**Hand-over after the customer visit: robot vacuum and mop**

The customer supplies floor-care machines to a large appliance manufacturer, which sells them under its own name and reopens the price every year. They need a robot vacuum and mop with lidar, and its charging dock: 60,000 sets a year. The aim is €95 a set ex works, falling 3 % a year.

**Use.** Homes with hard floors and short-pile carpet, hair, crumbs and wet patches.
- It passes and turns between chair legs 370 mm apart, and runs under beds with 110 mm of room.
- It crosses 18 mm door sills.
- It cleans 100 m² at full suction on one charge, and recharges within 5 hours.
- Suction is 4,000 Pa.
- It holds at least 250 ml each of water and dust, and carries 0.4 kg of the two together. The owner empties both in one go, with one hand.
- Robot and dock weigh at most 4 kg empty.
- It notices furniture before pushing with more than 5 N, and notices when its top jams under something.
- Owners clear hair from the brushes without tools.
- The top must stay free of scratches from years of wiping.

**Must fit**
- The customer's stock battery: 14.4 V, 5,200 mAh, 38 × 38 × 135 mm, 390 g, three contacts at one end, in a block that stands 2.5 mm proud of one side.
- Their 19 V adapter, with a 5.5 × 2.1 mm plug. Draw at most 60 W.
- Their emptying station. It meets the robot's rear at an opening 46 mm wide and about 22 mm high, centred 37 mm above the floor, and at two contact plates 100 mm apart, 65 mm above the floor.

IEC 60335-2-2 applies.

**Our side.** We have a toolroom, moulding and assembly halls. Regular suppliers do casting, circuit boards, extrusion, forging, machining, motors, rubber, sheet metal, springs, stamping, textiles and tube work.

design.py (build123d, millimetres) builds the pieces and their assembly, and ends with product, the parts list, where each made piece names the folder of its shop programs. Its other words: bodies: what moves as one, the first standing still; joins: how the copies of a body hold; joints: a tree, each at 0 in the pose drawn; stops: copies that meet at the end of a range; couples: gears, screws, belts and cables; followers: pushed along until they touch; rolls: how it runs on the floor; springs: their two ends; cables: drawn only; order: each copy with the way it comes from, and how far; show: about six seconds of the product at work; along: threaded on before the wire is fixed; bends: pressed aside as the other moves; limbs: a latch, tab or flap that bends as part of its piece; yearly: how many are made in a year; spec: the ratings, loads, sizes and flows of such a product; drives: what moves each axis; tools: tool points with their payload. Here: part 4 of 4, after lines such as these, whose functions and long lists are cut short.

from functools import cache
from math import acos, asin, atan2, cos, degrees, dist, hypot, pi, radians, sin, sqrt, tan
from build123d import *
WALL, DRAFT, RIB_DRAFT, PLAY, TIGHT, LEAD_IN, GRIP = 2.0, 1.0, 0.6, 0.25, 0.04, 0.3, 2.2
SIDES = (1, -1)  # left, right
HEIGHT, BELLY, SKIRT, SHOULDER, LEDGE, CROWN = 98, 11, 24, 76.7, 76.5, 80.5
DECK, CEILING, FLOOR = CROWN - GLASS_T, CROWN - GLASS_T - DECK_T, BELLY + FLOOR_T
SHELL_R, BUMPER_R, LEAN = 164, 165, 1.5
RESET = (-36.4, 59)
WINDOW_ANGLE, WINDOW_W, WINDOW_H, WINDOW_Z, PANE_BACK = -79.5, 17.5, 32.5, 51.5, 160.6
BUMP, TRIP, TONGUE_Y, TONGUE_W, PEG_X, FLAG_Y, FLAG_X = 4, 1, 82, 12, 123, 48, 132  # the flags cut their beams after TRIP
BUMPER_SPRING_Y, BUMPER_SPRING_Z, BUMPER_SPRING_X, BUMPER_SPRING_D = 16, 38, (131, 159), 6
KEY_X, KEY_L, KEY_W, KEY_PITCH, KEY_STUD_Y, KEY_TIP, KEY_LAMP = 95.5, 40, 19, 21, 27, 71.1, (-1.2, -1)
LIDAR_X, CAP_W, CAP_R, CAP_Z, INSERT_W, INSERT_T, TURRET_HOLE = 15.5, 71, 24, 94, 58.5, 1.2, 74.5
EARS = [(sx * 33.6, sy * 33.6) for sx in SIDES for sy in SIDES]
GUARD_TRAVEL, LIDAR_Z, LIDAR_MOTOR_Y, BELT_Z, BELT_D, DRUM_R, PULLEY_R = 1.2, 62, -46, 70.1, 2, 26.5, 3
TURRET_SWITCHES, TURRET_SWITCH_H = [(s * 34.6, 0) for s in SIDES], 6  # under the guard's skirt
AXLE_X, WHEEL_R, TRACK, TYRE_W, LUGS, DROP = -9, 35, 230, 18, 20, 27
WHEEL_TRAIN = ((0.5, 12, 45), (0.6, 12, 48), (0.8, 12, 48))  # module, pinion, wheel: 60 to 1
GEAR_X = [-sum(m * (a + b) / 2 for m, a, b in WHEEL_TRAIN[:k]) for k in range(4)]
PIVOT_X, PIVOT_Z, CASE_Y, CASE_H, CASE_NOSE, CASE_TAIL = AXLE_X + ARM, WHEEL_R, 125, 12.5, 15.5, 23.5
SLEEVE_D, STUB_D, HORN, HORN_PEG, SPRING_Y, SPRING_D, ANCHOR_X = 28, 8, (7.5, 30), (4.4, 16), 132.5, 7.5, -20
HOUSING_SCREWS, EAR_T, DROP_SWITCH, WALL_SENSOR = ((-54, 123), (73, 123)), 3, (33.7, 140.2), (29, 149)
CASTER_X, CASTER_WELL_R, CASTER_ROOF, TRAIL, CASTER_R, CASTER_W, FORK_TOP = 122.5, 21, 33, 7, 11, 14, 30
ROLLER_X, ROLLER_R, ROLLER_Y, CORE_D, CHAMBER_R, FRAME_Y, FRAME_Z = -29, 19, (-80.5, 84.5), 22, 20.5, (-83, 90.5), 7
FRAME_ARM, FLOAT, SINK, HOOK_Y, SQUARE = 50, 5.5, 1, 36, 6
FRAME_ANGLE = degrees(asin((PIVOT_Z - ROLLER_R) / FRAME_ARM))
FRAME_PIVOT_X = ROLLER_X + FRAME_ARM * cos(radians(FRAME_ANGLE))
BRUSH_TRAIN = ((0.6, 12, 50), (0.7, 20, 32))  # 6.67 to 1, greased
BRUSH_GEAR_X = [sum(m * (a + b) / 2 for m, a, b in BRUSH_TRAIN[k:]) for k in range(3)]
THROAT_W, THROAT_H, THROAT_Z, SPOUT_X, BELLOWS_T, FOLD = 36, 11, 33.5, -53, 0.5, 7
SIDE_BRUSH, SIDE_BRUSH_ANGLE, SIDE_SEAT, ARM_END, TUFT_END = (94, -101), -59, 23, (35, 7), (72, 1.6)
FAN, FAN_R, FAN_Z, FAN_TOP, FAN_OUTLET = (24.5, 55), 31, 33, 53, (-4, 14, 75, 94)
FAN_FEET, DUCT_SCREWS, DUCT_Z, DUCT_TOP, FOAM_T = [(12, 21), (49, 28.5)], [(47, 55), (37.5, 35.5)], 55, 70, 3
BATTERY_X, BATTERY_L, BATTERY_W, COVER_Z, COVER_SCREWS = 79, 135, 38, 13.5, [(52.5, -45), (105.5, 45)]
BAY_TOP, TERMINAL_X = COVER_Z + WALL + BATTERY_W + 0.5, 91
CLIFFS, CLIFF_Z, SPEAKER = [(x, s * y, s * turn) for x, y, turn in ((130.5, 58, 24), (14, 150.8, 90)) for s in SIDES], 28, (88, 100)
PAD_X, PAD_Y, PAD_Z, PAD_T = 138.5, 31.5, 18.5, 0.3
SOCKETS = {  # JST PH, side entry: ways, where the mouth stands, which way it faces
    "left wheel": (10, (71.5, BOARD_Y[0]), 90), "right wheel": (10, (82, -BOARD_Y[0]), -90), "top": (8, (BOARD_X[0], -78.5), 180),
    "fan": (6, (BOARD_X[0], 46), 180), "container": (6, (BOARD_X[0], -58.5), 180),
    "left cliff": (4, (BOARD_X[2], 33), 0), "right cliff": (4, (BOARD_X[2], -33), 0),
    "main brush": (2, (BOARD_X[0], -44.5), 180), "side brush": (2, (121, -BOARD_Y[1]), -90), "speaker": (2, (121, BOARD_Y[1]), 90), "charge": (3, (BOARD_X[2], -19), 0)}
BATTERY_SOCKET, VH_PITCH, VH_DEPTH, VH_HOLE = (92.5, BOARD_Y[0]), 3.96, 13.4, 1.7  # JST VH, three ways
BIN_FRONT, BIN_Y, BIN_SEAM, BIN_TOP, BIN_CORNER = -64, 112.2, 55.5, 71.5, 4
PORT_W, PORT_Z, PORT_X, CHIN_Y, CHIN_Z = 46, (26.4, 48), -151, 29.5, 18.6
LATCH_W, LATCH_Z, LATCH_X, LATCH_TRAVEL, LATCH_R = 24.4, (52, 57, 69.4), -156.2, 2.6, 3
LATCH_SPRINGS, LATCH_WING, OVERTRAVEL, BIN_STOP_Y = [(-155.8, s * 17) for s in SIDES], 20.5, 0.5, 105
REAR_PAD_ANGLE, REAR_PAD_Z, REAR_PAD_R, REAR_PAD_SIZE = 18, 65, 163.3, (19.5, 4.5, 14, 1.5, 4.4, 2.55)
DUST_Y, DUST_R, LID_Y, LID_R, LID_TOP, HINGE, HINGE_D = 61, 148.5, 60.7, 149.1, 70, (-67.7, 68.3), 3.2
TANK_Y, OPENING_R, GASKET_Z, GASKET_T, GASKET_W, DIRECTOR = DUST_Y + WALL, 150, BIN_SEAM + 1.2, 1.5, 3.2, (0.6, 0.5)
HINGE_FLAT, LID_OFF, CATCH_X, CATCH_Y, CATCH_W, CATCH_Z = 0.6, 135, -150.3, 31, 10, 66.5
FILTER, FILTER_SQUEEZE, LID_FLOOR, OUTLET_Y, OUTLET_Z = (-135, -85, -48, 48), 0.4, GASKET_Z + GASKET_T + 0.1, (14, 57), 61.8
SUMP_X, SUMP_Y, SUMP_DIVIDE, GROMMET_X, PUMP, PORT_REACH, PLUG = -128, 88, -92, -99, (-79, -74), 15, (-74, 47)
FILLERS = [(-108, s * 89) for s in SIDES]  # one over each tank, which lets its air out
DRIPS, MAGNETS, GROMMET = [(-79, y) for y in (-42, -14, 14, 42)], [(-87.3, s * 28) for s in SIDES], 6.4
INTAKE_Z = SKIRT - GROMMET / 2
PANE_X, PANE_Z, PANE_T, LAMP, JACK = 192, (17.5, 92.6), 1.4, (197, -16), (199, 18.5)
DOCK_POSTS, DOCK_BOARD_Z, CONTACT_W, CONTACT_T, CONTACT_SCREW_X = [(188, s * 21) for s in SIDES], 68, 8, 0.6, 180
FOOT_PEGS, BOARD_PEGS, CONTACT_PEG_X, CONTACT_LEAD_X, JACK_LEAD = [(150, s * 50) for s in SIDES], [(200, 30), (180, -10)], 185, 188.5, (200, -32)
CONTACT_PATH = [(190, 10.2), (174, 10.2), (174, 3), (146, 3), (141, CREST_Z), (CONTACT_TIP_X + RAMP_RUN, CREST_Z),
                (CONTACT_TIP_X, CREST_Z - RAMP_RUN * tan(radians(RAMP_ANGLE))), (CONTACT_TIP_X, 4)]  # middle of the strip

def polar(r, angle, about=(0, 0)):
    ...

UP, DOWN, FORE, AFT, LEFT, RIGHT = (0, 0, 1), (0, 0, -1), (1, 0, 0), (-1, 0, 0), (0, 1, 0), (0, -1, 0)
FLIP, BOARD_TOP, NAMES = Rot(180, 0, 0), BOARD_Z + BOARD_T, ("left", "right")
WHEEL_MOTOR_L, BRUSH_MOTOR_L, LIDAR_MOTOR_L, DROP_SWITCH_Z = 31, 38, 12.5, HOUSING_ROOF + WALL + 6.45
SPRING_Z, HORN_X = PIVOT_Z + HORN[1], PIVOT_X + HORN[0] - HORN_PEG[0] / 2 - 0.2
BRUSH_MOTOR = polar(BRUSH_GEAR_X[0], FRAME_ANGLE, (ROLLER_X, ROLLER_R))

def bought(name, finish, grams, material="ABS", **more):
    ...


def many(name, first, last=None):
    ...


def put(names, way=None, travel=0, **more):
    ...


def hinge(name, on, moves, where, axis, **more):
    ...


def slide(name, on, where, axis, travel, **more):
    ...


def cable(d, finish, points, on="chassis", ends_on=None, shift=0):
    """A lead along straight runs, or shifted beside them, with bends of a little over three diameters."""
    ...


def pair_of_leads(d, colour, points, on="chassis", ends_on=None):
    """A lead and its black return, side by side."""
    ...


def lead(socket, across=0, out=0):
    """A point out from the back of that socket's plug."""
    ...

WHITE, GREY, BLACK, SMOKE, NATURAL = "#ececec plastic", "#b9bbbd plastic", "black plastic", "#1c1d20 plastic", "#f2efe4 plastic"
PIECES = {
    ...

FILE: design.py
    "Roller blade": bought("rubber blade strip 11 mm with T foot, cut to length", "#3a6fb0 rubber", 3.3, "rubber NR"), "Roller bristles": bought("nylon strip brush 11 mm with T foot, cut to length", "#55585c plastic", 3, "PA6"),
    "Tuft": bought("nylon bristle tuft 42 mm", BLACK, 0.3, "PA6", flexible=True),
    "Hook tape": bought("self-adhesive hook tape 25 x 40", WHITE, 0.6, "PA6"), "Hem tape": bought("self-adhesive hook tape 6 x 236", WHITE, 0.8, "PA6"),
    "Light pipe": bought("light pipe 3 x 21", "#8d9094 plastic", 0.2, "PC"),
}
for name, piece in PIECES.items():
    if "bought" not in piece:
        piece["folder"] = name.lower().replace(" ", "_")

BODIES = {"chassis": ["Chassis-1"]}
JOINTS, COUPLES, FOLLOWERS, STOPS, JOINS, DRIVES, SPRING_ENDS, CABLES, WHEEL_STEPS = ([] for _ in range(9))
for n, (name, s) in enumerate(zip(NAMES, SIDES), 1):
    one = lambda piece: f"{piece}-{n}"
    pair = lambda piece, k=2: many(piece, k * n - k + 1, k * n)
    case, housing, arm, out, inward = f"{name.title()} gear case-1", f"{name.title()} wheel housing-1", f"{name} arm", (0, s, 0), (0, -s, 0)
    axis = lambda x: (PIVOT_X + x, s * CASE_Y, PIVOT_Z)
    BODIES |= {arm: [case, *map(one, ("Gear case lid", "Wheel motor", "Encoder board", "Axle bearing outer")), *pair("Gear pin"), *pair("Wheel motor screw"), *pair("Case screw", 4)],
               f"{name} wheel": [*map(one, ("Axle gear", "Wheel hub", "Tyre", "Wheel screw", "Axle bearing inner"))], f"{name} second gear": [one("Second gear")],
               f"{name} drop lever": [one("Drop lever")], f"{name} first gear": [one("First gear")], f"{name} rotor": [*map(one, ("Wheel motor shaft", "Wheel pinion", "Encoder magnet"))]}
    train = [f"{name} {part}" for part in ("rotor", "first gear", "second gear", "wheel")]
    gears = [*map(one, ("Wheel pinion", "First gear", "Second gear", "Axle gear"))]
    JOINTS += [hinge(arm, "chassis", arm, axis(0), RIGHT, range=[0, DROP], lifted=True), *(hinge(part, arm, part, axis(x), LEFT) for part, x in zip(train[::-1], GEAR_X[::-1]))]
    JOINTS += [hinge(f"{name} drop lever", "chassis", f"{name} drop lever", (DROP_SWITCH[0], s * DROP_SWITCH[1], DROP_SWITCH_Z + 3.9), LEFT, range=[0, 22])]
    FOLLOWERS += [{"joint": f"{name} drop lever", "between": [one("Drop lever"), case], "toward": -1}]
    plunger = ("front plunger", "rear plunger")[n - 1]
    BODIES[plunger] = [one("Turret plunger")]
    JOINTS += [slide(plunger, "chassis", (LIDAR_X + TURRET_SWITCHES[n - 1][0], 0, LIDAR_Z + WALL + TURRET_SWITCH_H), DOWN, 2)]
    FOLLOWERS += [{"joint": plunger, "between": [one("Turret plunger"), "Turret guard-1"], "toward": -1}]
    COUPLES += [{"follows": train[k], "drive": train[k + 1], "ratio": -WHEEL_TRAIN[k][2] / WHEEL_TRAIN[k][1], "between": gears[k:k + 2]} for k in (2, 1, 0)]
    STOPS += [{"joint": arm, "at": end, "between": [case, housing]} for end in (0, DROP)]
    DRIVES += [{"joint": train[3], "by": [one("Wheel motor"), one("Wheel motor shaft")], "rated": 0.2, "peak": 0.6, "speed": 500}]
    SPRING_ENDS += [{"copy": one("Wheel spring"), "from": ["chassis", [ANCHOR_X, s * SPRING_Y, SPRING_Z]], "to": [arm, [HORN_X, s * SPRING_Y, SPRING_Z]]},
                    {"copy": one("Bumper spring"), "from": ["chassis", [BUMPER_SPRING_X[0], s * BUMPER_SPRING_Y, BUMPER_SPRING_Z]], "to": ["bumper", [BUMPER_SPRING_X[1], s * BUMPER_SPRING_Y, BUMPER_SPRING_Z]]}]
    JOINS += [*([pin, case, "press"] for pin in pair("Gear pin")), [one("Axle bearing outer"), case, "glue"], [one("Wheel pinion"), one("Wheel motor shaft"), "press"],
              [one("Encoder magnet"), one("Wheel motor shaft"), "press"], [one("Encoder board"), one("Wheel motor"), "solder"], [one("Tyre"), one("Wheel hub"), "overmould"],
              [one("Drop switch"), housing, "glue"], [one("Charging pad"), "Chassis-1", "stake"], [one("Rear pad"), "Container top-1", "stake"], [one("Sensor window"), "Bumper-1", "glue"],
              [one("Turret switch"), "Lidar base-1", "glue"], [one("Fill plug"), "Container top-1", "press"],
              [f"{name.title()} mop clip-1", "Mop plate-1", "weld"], [f"{name.title()} mop clip-1", "Container body-1", "snap"]]
    WHEEL_STEPS += [
        {"group": f"{name} tyred wheel", "steps": [put(one("Wheel hub")), put(one("Tyre"), in_place="poured")]},
        {"group": f"{name} motor", "steps": [put([one("Wheel motor"), one("Wheel motor shaft")]), put(one("Encoder board"), inward, 12), put(one("Encoder magnet"), inward, 8)]},
        {"group": f"{name} drive", "steps": [
            put(case), put([one("Axle bearing outer"), one("Axle bearing inner")], inward, 30), put(f"@{name} motor", inward, 40), put(pair("Wheel motor screw"), out, 20),
            put(pair("Gear pin"), out, 20), put(gears[0], out, 15), put(gears[1], out, 15), put(gears[3], out, 30), put(gears[2], out, 15), put(one("Gear case lid"), out, 10),
            put(pair("Case screw", 4), out, 15), put(f"@{name} tyred wheel", inward, 45), put(one("Wheel screw"), inward, 35)]}]
    socket, x = f"{name} wheel", SOCKETS[f"{name} wheel"][1][0]
    branch = lambda dx, out=0: lead(socket, -s * dx, out)
    CABLES += [
        *pair_of_leads(1.4, "red", [branch(-6), branch(-6, 8), (x - 6, s * 100, 47), (x - 6, s * 82, 44), (54, s * 78, 29), (54, s * 91.3, 29)] if s < 0 else
              [branch(0), branch(0, 8), (x, 100, 47), (x, 82, 44), (54, 78, 29), (54, 91.3, 29)], ends_on=arm),
        *pair_of_leads(0.9, "yellow", [branch(3), branch(3, 24), (63, s * 141, 66), (42, s * 149, 66.5), (DROP_SWITCH[0] - 5, s * 149, 66.5), (DROP_SWITCH[0] - 5, s * (DROP_SWITCH[1] + 2.95), 66.5)]),
        cable(1.6, "orange plastic", [branch(6), branch(6, 22), (58, s * 147, 56), (44, s * CLIFFS[2][1], 28.8), (CLIFFS[2][0] + 10.5, s * CLIFFS[2][1], 28.8)]),
        cable(1.6, "orange plastic", [lead(f"{name} cliff"), lead(f"{name} cliff", 0, 5.5), (147.5, s * 33, 51), (*CLIFFS[n - 1][:2], 48), (*CLIFFS[n - 1][:2], CLIFF_Z + 1.5)]),
        cable(1.5, "red plastic" if s > 0 else BLACK, [lead("charge", 2 * s), lead("charge", 2 * s, 5.5), (147.5, -19 + 2 * s, 51), (PAD_X, s * PAD_Y, 47), (PAD_X, s * PAD_Y, PAD_Z)]),
        cable(1.5, "red plastic" if s > 0 else BLACK, [(CONTACT_LEAD_X, s * PAD_Y, DOCK_BOARD_Z), (CONTACT_LEAD_X, s * PAD_Y, CONTACT_PATH[0][1] + CONTACT_T / 2)], "dock")]

BODIES |= {
    "caster": ["Caster fork-1", "Caster stem-1", "Caster clip-1", "Caster pin-1"], "caster roller": ["Caster roller-1"],
    "brush frame": ["Brush frame-1", "Brush guard-1", "Scraper-1", "Brush gear case-1", "Brush gear lid-1", "Brush motor-1", "Cluster pin-1", "Idle cap-1", "Idle pin-1", "Roller bearing outer-1",
                    *many("Brush lid screw", 2), *many("Gearbox screw", 2), *many("Brush motor screw", 2)],
    "main brush": ["Roller core-1", "Roller gear-1", "Roller socket-1", "Roller bush-1", "Roller bearing inner-1", "Idle bearing-1", *many("Roller blade", 2), *many("Roller bristles", 2)],
    "brush cluster": ["Brush cluster-1"], "brush rotor": ["Brush motor shaft-1", "Brush pinion-1"],
    "side brush": ["Side output shaft-1", "Side brush-1", *many("Tuft", 3)], "fan": ["Impeller-1"],
    "lidar": ["Lidar turntable-1", "Lidar bearing inner-1", "Ranging module-1", "Lidar hood-1", *many("Module screw", 2)], "lidar rotor": ["Lidar motor shaft-1", "Lidar pulley-1"],
    "bumper": ["Bumper-1", "Bumper strip-1", *many("Strip screw", 4), *many("Sensor window", 2)], "turret guard": ["Turret guard-1", "Cap insert-1"],
    "container": ["Container body-1", "Container top-1", "Sump-1", "Container contacts-1", *many("Fill plug", 2), "Pump-1", "Manifold-1", *many("Latch spring", 2), "Mop plate-1", "Left mop clip-1", "Right mop clip-1", "Cloth-1",
                  "Port flap-1", "Inlet flap-1", "Lid gasket-1", "Grommet-1", *many("Magnet", 4), *many("Rear pad", 2), *many("Hook tape", 3), "Hem tape-1"],
    "latch": ["Latch-1"], "lid": ["Container lid-1", "Filter cover-1", "Filter-1", "Prefilter-1"],
    "dock": ["Dock shell-1", "Dock window-1", "Dock base-1", "Dock board-1", "Jack-1", "Jack nut-1", "Light pipe-1", *many("Dock screw", 2), *many("Dock contact", 2), *many("Contact screw", 2), *many("Dock foot", 4)]}
UNDOCK, PULL_OUT, LID_SWING, CATCH_SWING = 220, 200, 238.5, 6.5  # how far the robot backs off its dock, the container is drawn out, its lid opens, and the lid's catch bends
on_gearbox = lambda x: (polar(x, FRAME_ANGLE, (ROLLER_X, ROLLER_R))[0], FRAME_Y[0], polar(x, FRAME_ANGLE, (ROLLER_X, ROLLER_R))[1])

JOINTS += [
    hinge("caster", "chassis", "caster", (CASTER_X, 0, FORK_TOP), UP), hinge("caster roller", "caster", "caster roller", (CASTER_X - TRAIL, 0, CASTER_R), LEFT),
    hinge("brush frame", "chassis", "brush frame", (FRAME_PIVOT_X, 0, PIVOT_Z), LEFT, range=[-SINK, FLOAT], lifted=True, holds_by="load"),  # rides on its roller
    *(hinge(part, "brush frame", part, on_gearbox(x), LEFT) for part, x in zip(("main brush", "brush cluster", "brush rotor"), BRUSH_GEAR_X[::-1])),
    hinge("side brush", "chassis", "side brush", (*SIDE_BRUSH, SIDE_SEAT), UP), hinge("fan", "chassis", "fan", (*FAN, FAN_Z), UP),
    hinge("lidar", "chassis", "lidar", (LIDAR_X, 0, LIDAR_Z), UP), hinge("lidar rotor", "chassis", "lidar rotor", (LIDAR_X, LIDAR_MOTOR_Y, LIDAR_Z), UP),
    slide("bumper", "chassis", (PEG_X, 0, SKIRT + WALL), AFT, BUMP),  # hit on one side, it yaws within its play and trips that side's switch alone
    slide("turret guard", "chassis", (LIDAR_X, 0, CEILING), DOWN, GUARD_TRAVEL),  # hit from the front, it rocks by a degree within its play and its rear goes down as far
    slide("container", "chassis", (BIN_FRONT, 0, SKIRT), AFT, PULL_OUT, comes_out=True, after={"latch": LATCH_TRAVEL}), slide("latch", "container", (LATCH_X, 0, LATCH_Z[2]), DOWN, LATCH_TRAVEL),
    hinge("lid", "container", "lid", (HINGE[0], 0, HINGE[1]), LEFT, range=[0, LID_SWING], after={"latch": LATCH_TRAVEL, "container": PULL_OUT, "lid catch": CATCH_SWING},
          holds_by=["Container lid-1", "Container top-1"], lifted=True),  # opened with the container in the hand
    slide("dock", "chassis", (PAD_X, 0, BELLY), FORE, UNDOCK, loose=True)]
COUPLES += [
    {"follows": "brush cluster", "drive": "main brush", "ratio": -BRUSH_TRAIN[1][2] / BRUSH_TRAIN[1][1], "between": ["Brush cluster-1", "Roller gear-1"]},
    {"follows": "brush rotor", "drive": "brush cluster", "ratio": -BRUSH_TRAIN[0][2] / BRUSH_TRAIN[0][1], "between": ["Brush pinion-1", "Brush cluster-1"]},
    {"follows": "lidar rotor", "drive": "lidar", "between": ["Lidar pulley-1", "Lidar turntable-1"], "belt": "Lidar belt-1"}]
STOPS += [{"joint": joint, "at": end, "between": [a + "-1", b + "-1"]} for joint, end, a, b in (
    ("brush frame", -SINK, "Brush frame", "Chassis"), ("brush frame", FLOAT, "Brush frame", "Fan duct"), ("bumper", 0, "Bumper strip", "Chassis"), ("bumper", BUMP, "Bumper strip", "Chassis"),
    ("turret guard", 0, "Turret guard", "Upper shell"), ("turret guard", GUARD_TRAVEL, "Turret guard", "Lidar base"), ("latch", 0, "Latch", "Container top"), ("latch", LATCH_TRAVEL, "Latch", "Container body"),
    ("container", 0, "Container body", "Chassis"), ("lid", LID_SWING, "Filter cover", "Container top"))]
DRIVES += [
    {"joint": "main brush", "by": ["Brush motor-1", "Brush motor shaft-1"], "rated": 0.06, "peak": 0.12, "speed": 7200},
    {"joint": "side brush", "by": ["Side gearmotor-1", "Side output shaft-1"], "rated": 0.03, "peak": 0.12, "speed": 960},
    {"joint": "fan", "by": ["Blower-1", "Impeller-1"], "rated": 0.015, "peak": 0.025, "speed": 108000},
    {"joint": "lidar", "by": ["Lidar motor-1", "Lidar motor shaft-1"], "rated": 0.005, "peak": 0.015, "speed": 1800}]
SPRING_ENDS += [{"copy": f"Guard spring-{k}", "from": ["chassis", [LIDAR_X + x, y, LIDAR_Z + WALL]], "to": ["turret guard", [LIDAR_X + x, y, CEILING - WALL]]} for k, (x, y) in enumerate(EARS, 1)]
SPRING_ENDS += [{"copy": f"Latch spring-{k}", "from": ["container", [*p, PORT_Z[1] + WALL + 0.2]], "to": ["latch", [*p, LATCH_Z[2] - 2]]} for k, p in enumerate(LATCH_SPRINGS, 1)]
ON_BOARD = [*many("Socket 10 way", 2), "Socket 8 way-1", *many("Socket 6 way", 2), *many("Socket 4 way", 2), "Socket 3 way-1", *many("Socket 2 way", 3), "Battery socket-1", *many("Optical switch", 2), *many("Key switch", 2)]
# Bearings, pump and manifold are bonded in their moulded seats; pressed pins, pinions and plugs are also shut in at both ends, or knurled.
# All welds are ultrasonic. The container's halves sink until their walls meet, and only the acetal latch and its springs lie between them; the directors are drawn as they are then
# The button island is heat-staked on its two studs, and the flaps are glued along their top edges only
JOINS += [[a + "-1", b + "-1", how] for a, b, how in (
    ("Glass top", "Upper shell", "glue"), ("Button island", "Upper shell", "weld"), ("Rear window", "Upper shell", "glue"), ("Rear receiver", "Rear window", "glue"), ("Cap insert", "Turret guard", "glue"),
    ("Lidar bearing outer", "Lidar base", "glue"), ("Lidar bearing inner", "Lidar turntable", "glue"), ("Lidar hood", "Lidar turntable", "glue"), ("Lidar pulley", "Lidar motor shaft", "press"),
    ("Caster stem", "Caster fork", "press"), ("Caster pin", "Caster fork", "press"), ("Brush guard", "Brush frame", "snap"), ("Side brush", "Side output shaft", "snap"), ("Cluster pin", "Brush gear case", "press"),
    ("Brush pinion", "Brush motor shaft", "press"), ("Roller socket", "Roller core", "press"), ("Roller bush", "Roller core", "press"), ("Bellows", "Chassis", "snap"),
    ("Roller bearing outer", "Brush gear case", "glue"), ("Roller bearing inner", "Roller gear", "press"), ("Idle pin", "Idle cap", "press"), ("Idle bearing", "Roller bush", "press"), ("Caster clip", "Caster stem", "snap"),
    ("Duct lid", "Fan duct", "weld"), ("Duct gasket", "Fan duct", "glue"), ("Fan cushion", "Chassis", "glue"), ("Fan gasket", "Blower", "glue"), ("Reset switch", "Chassis", "glue"), ("Speaker", "Chassis", "glue"),
    ("Wall sensor", "Right wheel housing", "glue"), ("Bay contacts", "Chassis", "glue"), ("Container contacts", "Container body", "glue"), ("Container top", "Container body", "weld"),
    ("Sump", "Container body", "weld"), ("Pump", "Sump", "glue"), ("Manifold", "Sump", "glue"), ("Filter cover", "Container lid", "weld"), ("Hem tape", "Mop plate", "glue"),
    ("Filter", "Container lid", "press"), ("Prefilter", "Container lid", "press"), ("Lid gasket", "Container top", "glue"), ("Scraper", "Brush guard", "glue"),
    ("Port flap", "Container body", "glue"), ("Inlet flap", "Container body", "glue"), ("Battery connector", "Chassis", "glue"), ("Dock window", "Dock shell", "glue"), ("Light pipe", "Dock shell", "glue"))]
JOINS += [*([c, "Main board-1", "solder"] for c in ON_BOARD), *([c, "Chassis-1", "snap"] for c in many("Cliff sensor", 4)), *([c, "Side brush-1", "overmould"] for c in many("Tuft", 3)),
          *([c, "Mop plate-1", "glue"] for c in many("Hook tape", 3)), *([c, "Dock base-1", "glue"] for c in many("Dock foot", 4)),
          *(join for k in (1, 2) for join in ([f"Magnet-{k}", "Sump-1", "glue"], [f"Magnet-{k + 2}", "Mop plate-1", "glue"], [f"Magnet-{k + 2}", f"Magnet-{k}", "magnet"])),
          *([c, "Chassis-1", "press"] for c in many("Board insert", 4)),  # knurled, and pushed in hot
          *([c, "Cloth-1", "sew"] for c in (*many("Hook tape", 3), "Hem tape-1"))]  # the hooks catch in the cloth's loops, and it peels off for washing

# Supply: battery 14.4 V -> VH socket and 10 A fuse -> main switch, which the power key closes and the controller holds -> rail VBAT (5 A at the drives' rating, 8.4 A peak). Off, it draws 40 uA.
# VBAT or the dock, whichever is higher -> step-down converter -> 5 V (1.2 A); regulator -> 3.3 V (0.5 A): a robot with a flat pack starts on its dock.
# Charge: dock 19 V 1.5 A, switched on only while it senses the robot -> spring contacts -> pads -> "charge" socket -> BQ24610 (1.4 A, 16.8 V, ends at 0.12 A, 0 to 45 C by the pack's thermistor) -> battery.
# Wheel motors (0.4 A, peak 0.85 A): one DRV8870 bridge each; with encoder, drop switch, side cliff sensor and wall sensor by the ten-way sockets.
# Main brush (0.9 A, peak 2 A) and side brush (0.15 A, peak 0.6 A): a low-side MOSFET, a flyback diode and a shunt that shows a stall, by their own sockets.
# Blower (2.8 A): VBAT, PWM and speed by the "fan" socket. Pump (5 V, low-side MOSFET), rear pads and reset switch: the "container" socket. Front cliff sensors and speaker: own sockets.
# By the pump's winding the controller senses the container; without it, blower and brushes stay off.
# All that the upper shell carries is on the "top" socket: lidar (switched 5 V, data to the Linux module), its motor (low-side MOSFET), the turret's switches and the rear receiver.
# That loom is long enough to be plugged with the shell held 150 mm above the chassis.
# The bumper's flags work optical switches on the board. There are no brakes and no stop button: the power key and the drop switches halt all drives.
gallery = lambda angle, z, r=155.5: (*polar(r, 180 + angle), z)
from_plug = lambda dy: [(BIN_FRONT - 3.3, PLUG[0] + 5 + dy, PLUG[1] + 4), (BIN_FRONT - 3.6, PLUG[0] + 5 + dy, 55), (-76, -TANK_Y - 2.5, 55 - 2 * dy), (-141, -TANK_Y - 2.5, 55 - 2 * dy)]
CABLES += [
    *(cable(d, f"{colour} plastic", [(TERMINAL_X + 2.3 * k, BATTERY_L / 2 + 3.5, 47.5), (TERMINAL_X + 2.3 * k, 100.5, 47.5), (BATTERY_SOCKET[0] + VH_PITCH * k, 100.5, BOARD_TOP + 4),
                                     (BATTERY_SOCKET[0] + VH_PITCH * k, BATTERY_SOCKET[1] + 3, BOARD_TOP + 4)]) for k, d, colour in ((1, 2, "red"), (0, 1, "white"), (-1, 2, "black"))),
    cable(1.4, "yellow plastic", [lead("right wheel", 8), lead("right wheel", 8, 22), (58, -146, 61), (46, -WALL_SENSOR[1], 58), (WALL_SENSOR[0] + 6, -WALL_SENSOR[1], 58)]),
    *pair_of_leads(1.1, "red", [lead("side brush"), lead("side brush", 0, 24), (96, -99, 64), (96, -99, SIDE_SEAT + 31)]),
    *pair_of_leads(0.9, "white", [lead("speaker"), lead("speaker", 0, 24), (110, 98, 44), (*SPEAKER, 39), (*SPEAKER, SIDE_SEAT + 6)]),
    *pair_of_leads(1.4, "red", [lead("main brush"), lead("main brush", 0, 10), (45, -44.5, 42), (38, -32, 32), (BRUSH_MOTOR[0] + 3.5, -32, BRUSH_MOTOR[1] - 10), (BRUSH_MOTOR[0] + 3.5, FRAME_Y[0] + BRUSH_MOTOR_L + 1.5, BRUSH_MOTOR[1] - 10)], ends_on="brush frame"),
    *pair_of_leads(1.4, "purple", [lead("top", -2), lead("top", -2, 90), (-35, -9, 55.5), (LIDAR_X + 7.5, -9, 55.5)]),
    *(wire for x, _ in TURRET_SWITCHES for wire in pair_of_leads(0.8, "grey", [(LIDAR_X + x, 0, LIDAR_Z + WALL), (LIDAR_X + x, 0, 55.5), (LIDAR_X + 11 + (3.5 if x > 0 else -3.5), -1, 55.5)])),
    *pair_of_leads(0.9, "red", [(LIDAR_X + 11, -13, 55.5), (LIDAR_X + 11, -22, 55), (LIDAR_X + 9.2, -31, 46.5), (LIDAR_X + 9.2, LIDAR_MOTOR_Y + 1.2, 48.4)]),
    *pair_of_leads(1.6, "blue", [lead("fan"), lead("fan", 0, 7.5), (47.5, 46, FAN_TOP)]),
    *pair_of_leads(1.4, "green", [lead("container", -2), lead("container", -2, 12), (28, -68, 57), (-45, PLUG[0], 58), (BIN_FRONT + 4.6, PLUG[0], 58), (BIN_FRONT + 4.6, PLUG[0], PLUG[1] + 4.4)]),
    *pair_of_leads(0.8, "white", [lead("container", 4), lead("container", 4, 10), (30, -73, 56), (-53, -90, 57), (-53, -150, 60), (RESET[0] - 3, -152.4, RESET[1])]),
    cable(1.2, "white plastic", [lead("top", 5), lead("top", 5, 97), (-42, -25, 64.4), (-48, -16.5, 73), (-130, -16.5, 73), (-156.95, -16.5, 73.2)]),
    *pair_of_leads(0.9, "red", [(BIN_FRONT - 3.3, PLUG[0] - 2, PLUG[1] + 4), (BIN_FRONT - 3.6, PLUG[0] - 2, 59), (PUMP[0], PLUG[0] - 2, 59), (PUMP[0], PLUG[0] - 2, BELLY + WALL + 39)], "container"),
    cable(1, "red plastic", [*from_plug(0), gallery(21, 60), gallery(REAR_PAD_ANGLE, REAR_PAD_Z, 154), gallery(REAR_PAD_ANGLE, REAR_PAD_Z, REAR_PAD_R)], "container"),
    cable(1, BLACK, [*from_plug(1), gallery(14, 53), gallery(5, 52.5, 152.8), gallery(-5, 52.5, 152.8), gallery(-14, 56), gallery(-REAR_PAD_ANGLE, REAR_PAD_Z, 154), gallery(-REAR_PAD_ANGLE, REAR_PAD_Z, REAR_PAD_R)], "container"),
    cable(4, "clear", [(PUMP[0], PUMP[1] + PORT_REACH, BELLY + 6), (PUMP[0], DRIPS[0][1] - 11, BELLY + 6)], "container"),
    cable(4, "clear", [(PUMP[0] - PORT_REACH, PUMP[1], INTAKE_Z), (GROMMET_X - 8, PUMP[1], INTAKE_Z), (-119, PUMP[1], 15.6)], "container"),
    *(cable(1.4, colour, [(JACK[0] + s * 1.5, -41.1, JACK[1]), (JACK[0] + s * 1.5, JACK_LEAD[1] + s * 2.2, JACK[1]), (JACK_LEAD[0], JACK_LEAD[1] + s * 2.2, DOCK_BOARD_Z)], "dock") for s, colour in zip(SIDES, ("red plastic", BLACK)))]

ORDER = [
    *WHEEL_STEPS,
    {"group": "swivel", "steps": [put("Caster fork"), put("Caster stem", DOWN, 45), put("Caster roller", DOWN, 25), put("Caster pin", LEFT, 35), put("Caster clip", UP, 6)]},
    {"group": "idle end", "steps": [put("Idle cap"), put("Idle pin", RIGHT, 10)]},
    {"group": "roller", "steps": [put("Roller core"), put("Roller socket", RIGHT, 12), put([*many("Roller blade", 2), *many("Roller bristles", 2)], LEFT, 170), put("Roller bush", LEFT, 12),
                                  put("Idle bearing", LEFT, 12), put("@idle end", LEFT, 15)]},
    {"group": "brush gearbox", "steps": [put("Brush gear case"), put(["Brush motor", "Brush motor shaft"], LEFT, 15), put(many("Brush motor screw", 2), RIGHT, 18), put("Cluster pin", RIGHT, 16),
                                         put(["Roller bearing outer", "Roller bearing inner"], RIGHT, 16), put("Roller gear", RIGHT, 25), put("Brush pinion", RIGHT, 10), put("Brush cluster", RIGHT, 14), put("Brush gear lid", RIGHT, 10), put(many("Brush lid screw", 2), RIGHT, 18)]},
    {"group": "brush unit", "steps": [put("Brush frame"), put("@roller", DOWN, 40), put("@brush gearbox", RIGHT, 45), put(many("Gearbox screw", 2), RIGHT, 30), put("Brush guard", DOWN, 20), put("Scraper", DOWN, 10)]},
    {"group": "duct", "steps": [put("Fan duct"), put("Duct lid", UP, 5), put("Duct gasket", AFT, 5)]},
    {"group": "board", "steps": [put("Main board"), put(ON_BOARD, UP, 12)]},
    {"group": "scanner", "steps": [put("Lidar base"), put(["Lidar bearing outer", "Lidar bearing inner"], UP, 10), put(["Lidar motor", "Lidar motor shaft"], DOWN, 15), put(many("Lidar motor screw", 2), UP, 12),
                                   put("Lidar pulley", UP, 10), put("Lidar turntable", UP, 15), put("Lidar belt", in_place="wound"), put("Lidar interface", DOWN, 20), put(many("Interface screw", 2), DOWN, 15),
                                   put("Ranging module", UP, 15), put(many("Module screw", 2), UP, 25), put("Lidar hood", UP, 25),
                                   *(put([f"Turret switch-{n}", f"Turret plunger-{n}"], UP, 35) for n in (1, 2))]},
    {"group": "guard", "steps": [put("Turret guard"), put("Cap insert", UP, 5)]},
    {"group": "top", "steps": [put("Upper shell"), put("Rear window", AFT, 8), put("Rear receiver", path=[[1, 0, 0], [0, 0, -55]]), put("Button island", DOWN, 60), put("@guard", DOWN, 80),
                               put(many("Guard spring", 4), DOWN, 55), put("@scanner", DOWN, 75), put(many("Lidar screw", 4), DOWN, 50)]},
    {"group": "fender", "steps": [put("Bumper"), put("Sensor window-1", (*polar(-1, WINDOW_ANGLE), 0), 30), put("Sensor window-2", AFT, 30)]},
    {"group": "sweeper", "steps": [put("Side brush"), put(many("Tuft", 3), in_place="poured")]},
    {"group": "filter lid", "steps": [put("Container lid"), put("Filter cover", UP, 12), put("Filter", DOWN, 15), put("Prefilter", DOWN, 15)]},
    {"group": "bin top", "steps": [put("Container top"), put("Rear pad-1", (*polar(1, 180 + REAR_PAD_ANGLE), 0), 10), put("Rear pad-2", (*polar(1, 180 - REAR_PAD_ANGLE), 0), 10)]},
    {"group": "tray", "steps": [put("Sump"), put(["Pump", "Manifold", "Grommet"], UP, 18), put(many("Magnet", 2), DOWN, 6)]},
    {"group": "mop", "steps": [put("Mop plate"), put(["Left mop clip", "Right mop clip", *many("Magnet", 3, 4)], UP, 20), put([*many("Hook tape", 3), "Hem tape"], DOWN, 5), put("Cloth", DOWN, 5)]},
    {"group": "bin", "steps": [put("Container body"), put("Container contacts", path=[[-4, 0, 0], [0, 0, 20]]), put("@tray", DOWN, 45), put(many("Latch spring", 2), UP, 15), put("Latch", UP, 15), put("@bin top", UP, 25),
                               put("Port flap", AFT, 18), put("Inlet flap", path=[[-4, 0, 0], [0, 0, 50]]), put("Lid gasket", UP, 20), put(many("Fill plug", 2), UP, 8),
                               put("@filter lid", FORE, 25, turn={"at": [HINGE[0], 0, HINGE[1]], "axis": list(LEFT), "angle": LID_OFF})]},
    {"group": "dock floor", "steps": [put("Dock base"), put(many("Dock foot", 4), DOWN, 5), put(many("Dock contact", 2), UP, 70), put(many("Contact screw", 2), UP, 70), put("Jack", RIGHT, 25), put("Jack nut", path=[[0, 13, 0], [0, 0, 60]])]},
    {"group": "dock", "steps": [put("Dock shell"), put("Dock window", AFT, 60), put("Light pipe", UP, 25), put("Dock board", DOWN, 75), put("@dock floor", DOWN, 72), put(many("Dock screw", 2), DOWN, 85)]},
    put("Chassis"), put(many("Cliff sensor", 4), UP, 55), put(many("Charging pad", 2), DOWN, 15), put([*many("Board insert", 4), "Battery connector"], UP, 25),
    put(["Speaker", "Fan cushion"], UP, 50), put("Reset switch", RIGHT, 15), put("Bay contacts", path=[[5, 0, 0], [0, 0, 30]]), put(["Side gearmotor", "Side output shaft"], UP, 60), put(many("Gearmotor screw", 2), UP, 55),
    put("@brush unit", UP, 75), put("Bellows", AFT, 75), put("@left drive", UP, 75), put("@right drive", UP, 75), put(["Left wheel housing", "Right wheel housing"], UP, 45), put(many("Housing screw", 4), UP, 50),
    put([*many("Wheel spring", 2), "Wall sensor"], UP, 40), *(put([f"Drop switch-{n}", f"Drop lever-{n}"], UP, 25) for n in (1, 2)),
    put(["Blower", "Impeller"], UP, 60), put(many("Blower screw", 2), UP, 50), put("Fan gasket", UP, 25), put("@duct", UP, 25),
    put(many("Duct screw", 2), UP, 25), put(many("Bumper spring", 2), UP, 40), put("@board", UP, 20), put(many("Board screw", 4), UP, 25), put("@bin", AFT, 115), put("@top", UP, 60), put(many("Shell screw", 6), DOWN, 80), put("Glass top", UP, 25),
    put("@fender", FORE, 180), put("Bumper strip", DOWN, 35), put(many("Strip screw", 4), DOWN, 32), put("Battery", DOWN, 60), put("Battery cover", DOWN, 20), put(many("Cover screw", 2), DOWN, 25),
    put("@swivel", DOWN, 45), put("@sweeper", DOWN, 20), put("@mop", DOWN, 25), put("@dock", FORE, 50)]

product = {
    "name": "Robot vacuum and mop with lidar, and its charging dock", "yearly": 60000, "pieces": PIECES, "bodies": BODIES, "joins": JOINS, "joints": JOINTS, "stops": STOPS, "couples": COUPLES, "followers": FOLLOWERS,
    "drives": DRIVES, "springs": SPRING_ENDS, "cables": CABLES, "order": ORDER,
    "limbs": [{"name": "keys", "of": "Button island-1", "box": [[KEY_X - KEY_L, -KEY_W, BOARD_TOP], [KEY_X + KEY_L, KEY_STUD_Y - 3, CROWN]],
               "at": [KEY_X, KEY_STUD_Y - 3, CEILING - 0.6], "axis": list(FORE), "range": [0, 0.7]},
              {"name": "inlet flap", "of": "Inlet flap-1", "box": [[-THROAT_W, -5, -1], [THROAT_W, THROAT_H, 2]], "at": [BIN_FRONT - 2.84, 0, THROAT_Z + 6.3], "axis": list(LEFT), "range": [0, 70]},
              {"name": "lid catch", "of": "Container lid-1", "box": [[CATCH_X - 1, CATCH_Y - CATCH_W / 2 - 0.1, LID_FLOOR + 1.6], [CATCH_X + 2.2, CATCH_Y + CATCH_W / 2 + 0.1, BIN_TOP + 1]],
               "at": [CATCH_X + 1.2, CATCH_Y, LID_FLOOR + 1.6], "axis": list(LEFT), "range": [0, CATCH_SWING]}],
    "bends": [["Bellows-1", "Brush frame-1"], ["Bellows-1", "Container body-1"], ["Bellows-1", "Sump-1"], ["Lid gasket-1", "Container lid-1"], ["Lid gasket-1", "Filter cover-1"], *([contact, "Chassis-1"] for contact in many("Dock contact", 2)),
              *([tuft, part] for tuft in many("Tuft", 3) for part in ("Dock shell-1", "Dock base-1"))],
    "rolls": {"along": list(FORE), "wheels": [["left wheel", "Tyre-1"], ["right wheel", "Tyre-2"], ["caster roller", "Caster roller-1"]]},
    "tools": [{"on": "Container body-1", "at": [-105, 0, 40], "payload_kg": 0.4}],
    "show": [{"move": {"roll": -UNDOCK, "dock": UNDOCK, "lidar": 720}, "seconds": 1.5, "steady": True},
             {"move": {"roll": -60, "dock": 60, "lidar": 1800, "side brush": 1080, "main brush": 1440, "fan": 3600}, "seconds": 2, "steady": True},
             {"move": {"bumper": BUMP, "brush frame": FLOAT, "lidar": 2160, "side brush": 1440, "main brush": 1800, "fan": 4680}, "seconds": 0.6, "steady": True},
             {"move": {"bumper": 0, "brush frame": 0, "roll": -200, "dock": 200, "lidar": 3240, "side brush": 2520, "main brush": 3240, "fan": 7920}, "seconds": 2, "steady": True}],
    # The mass is the robot's 3300 g and an estimated 150 g for its dock.
    "spec": {"grams": 3450, "size": [None, 2 * BUMPER_R, HEIGHT], "volts": 14.4, "watts": 60,
             "flows": [{"of": "air", "bar": 0.04, "in": [FILTER[1] + 8, sum(OUTLET_Y) / 2, LID_TOP - 4], "out": [-45, 93, DUCT_TOP - 6], "bore": 6},  # from the filter's clean side through the blower
                       *({"of": "water", "bar": 0, "in": [*p, BIN_SEAM], "out": [-116, PUMP[1] + 6, BELLY + 7], "bore": 4} for p in FILLERS)]},  # from the fillers to the pump's intake
}
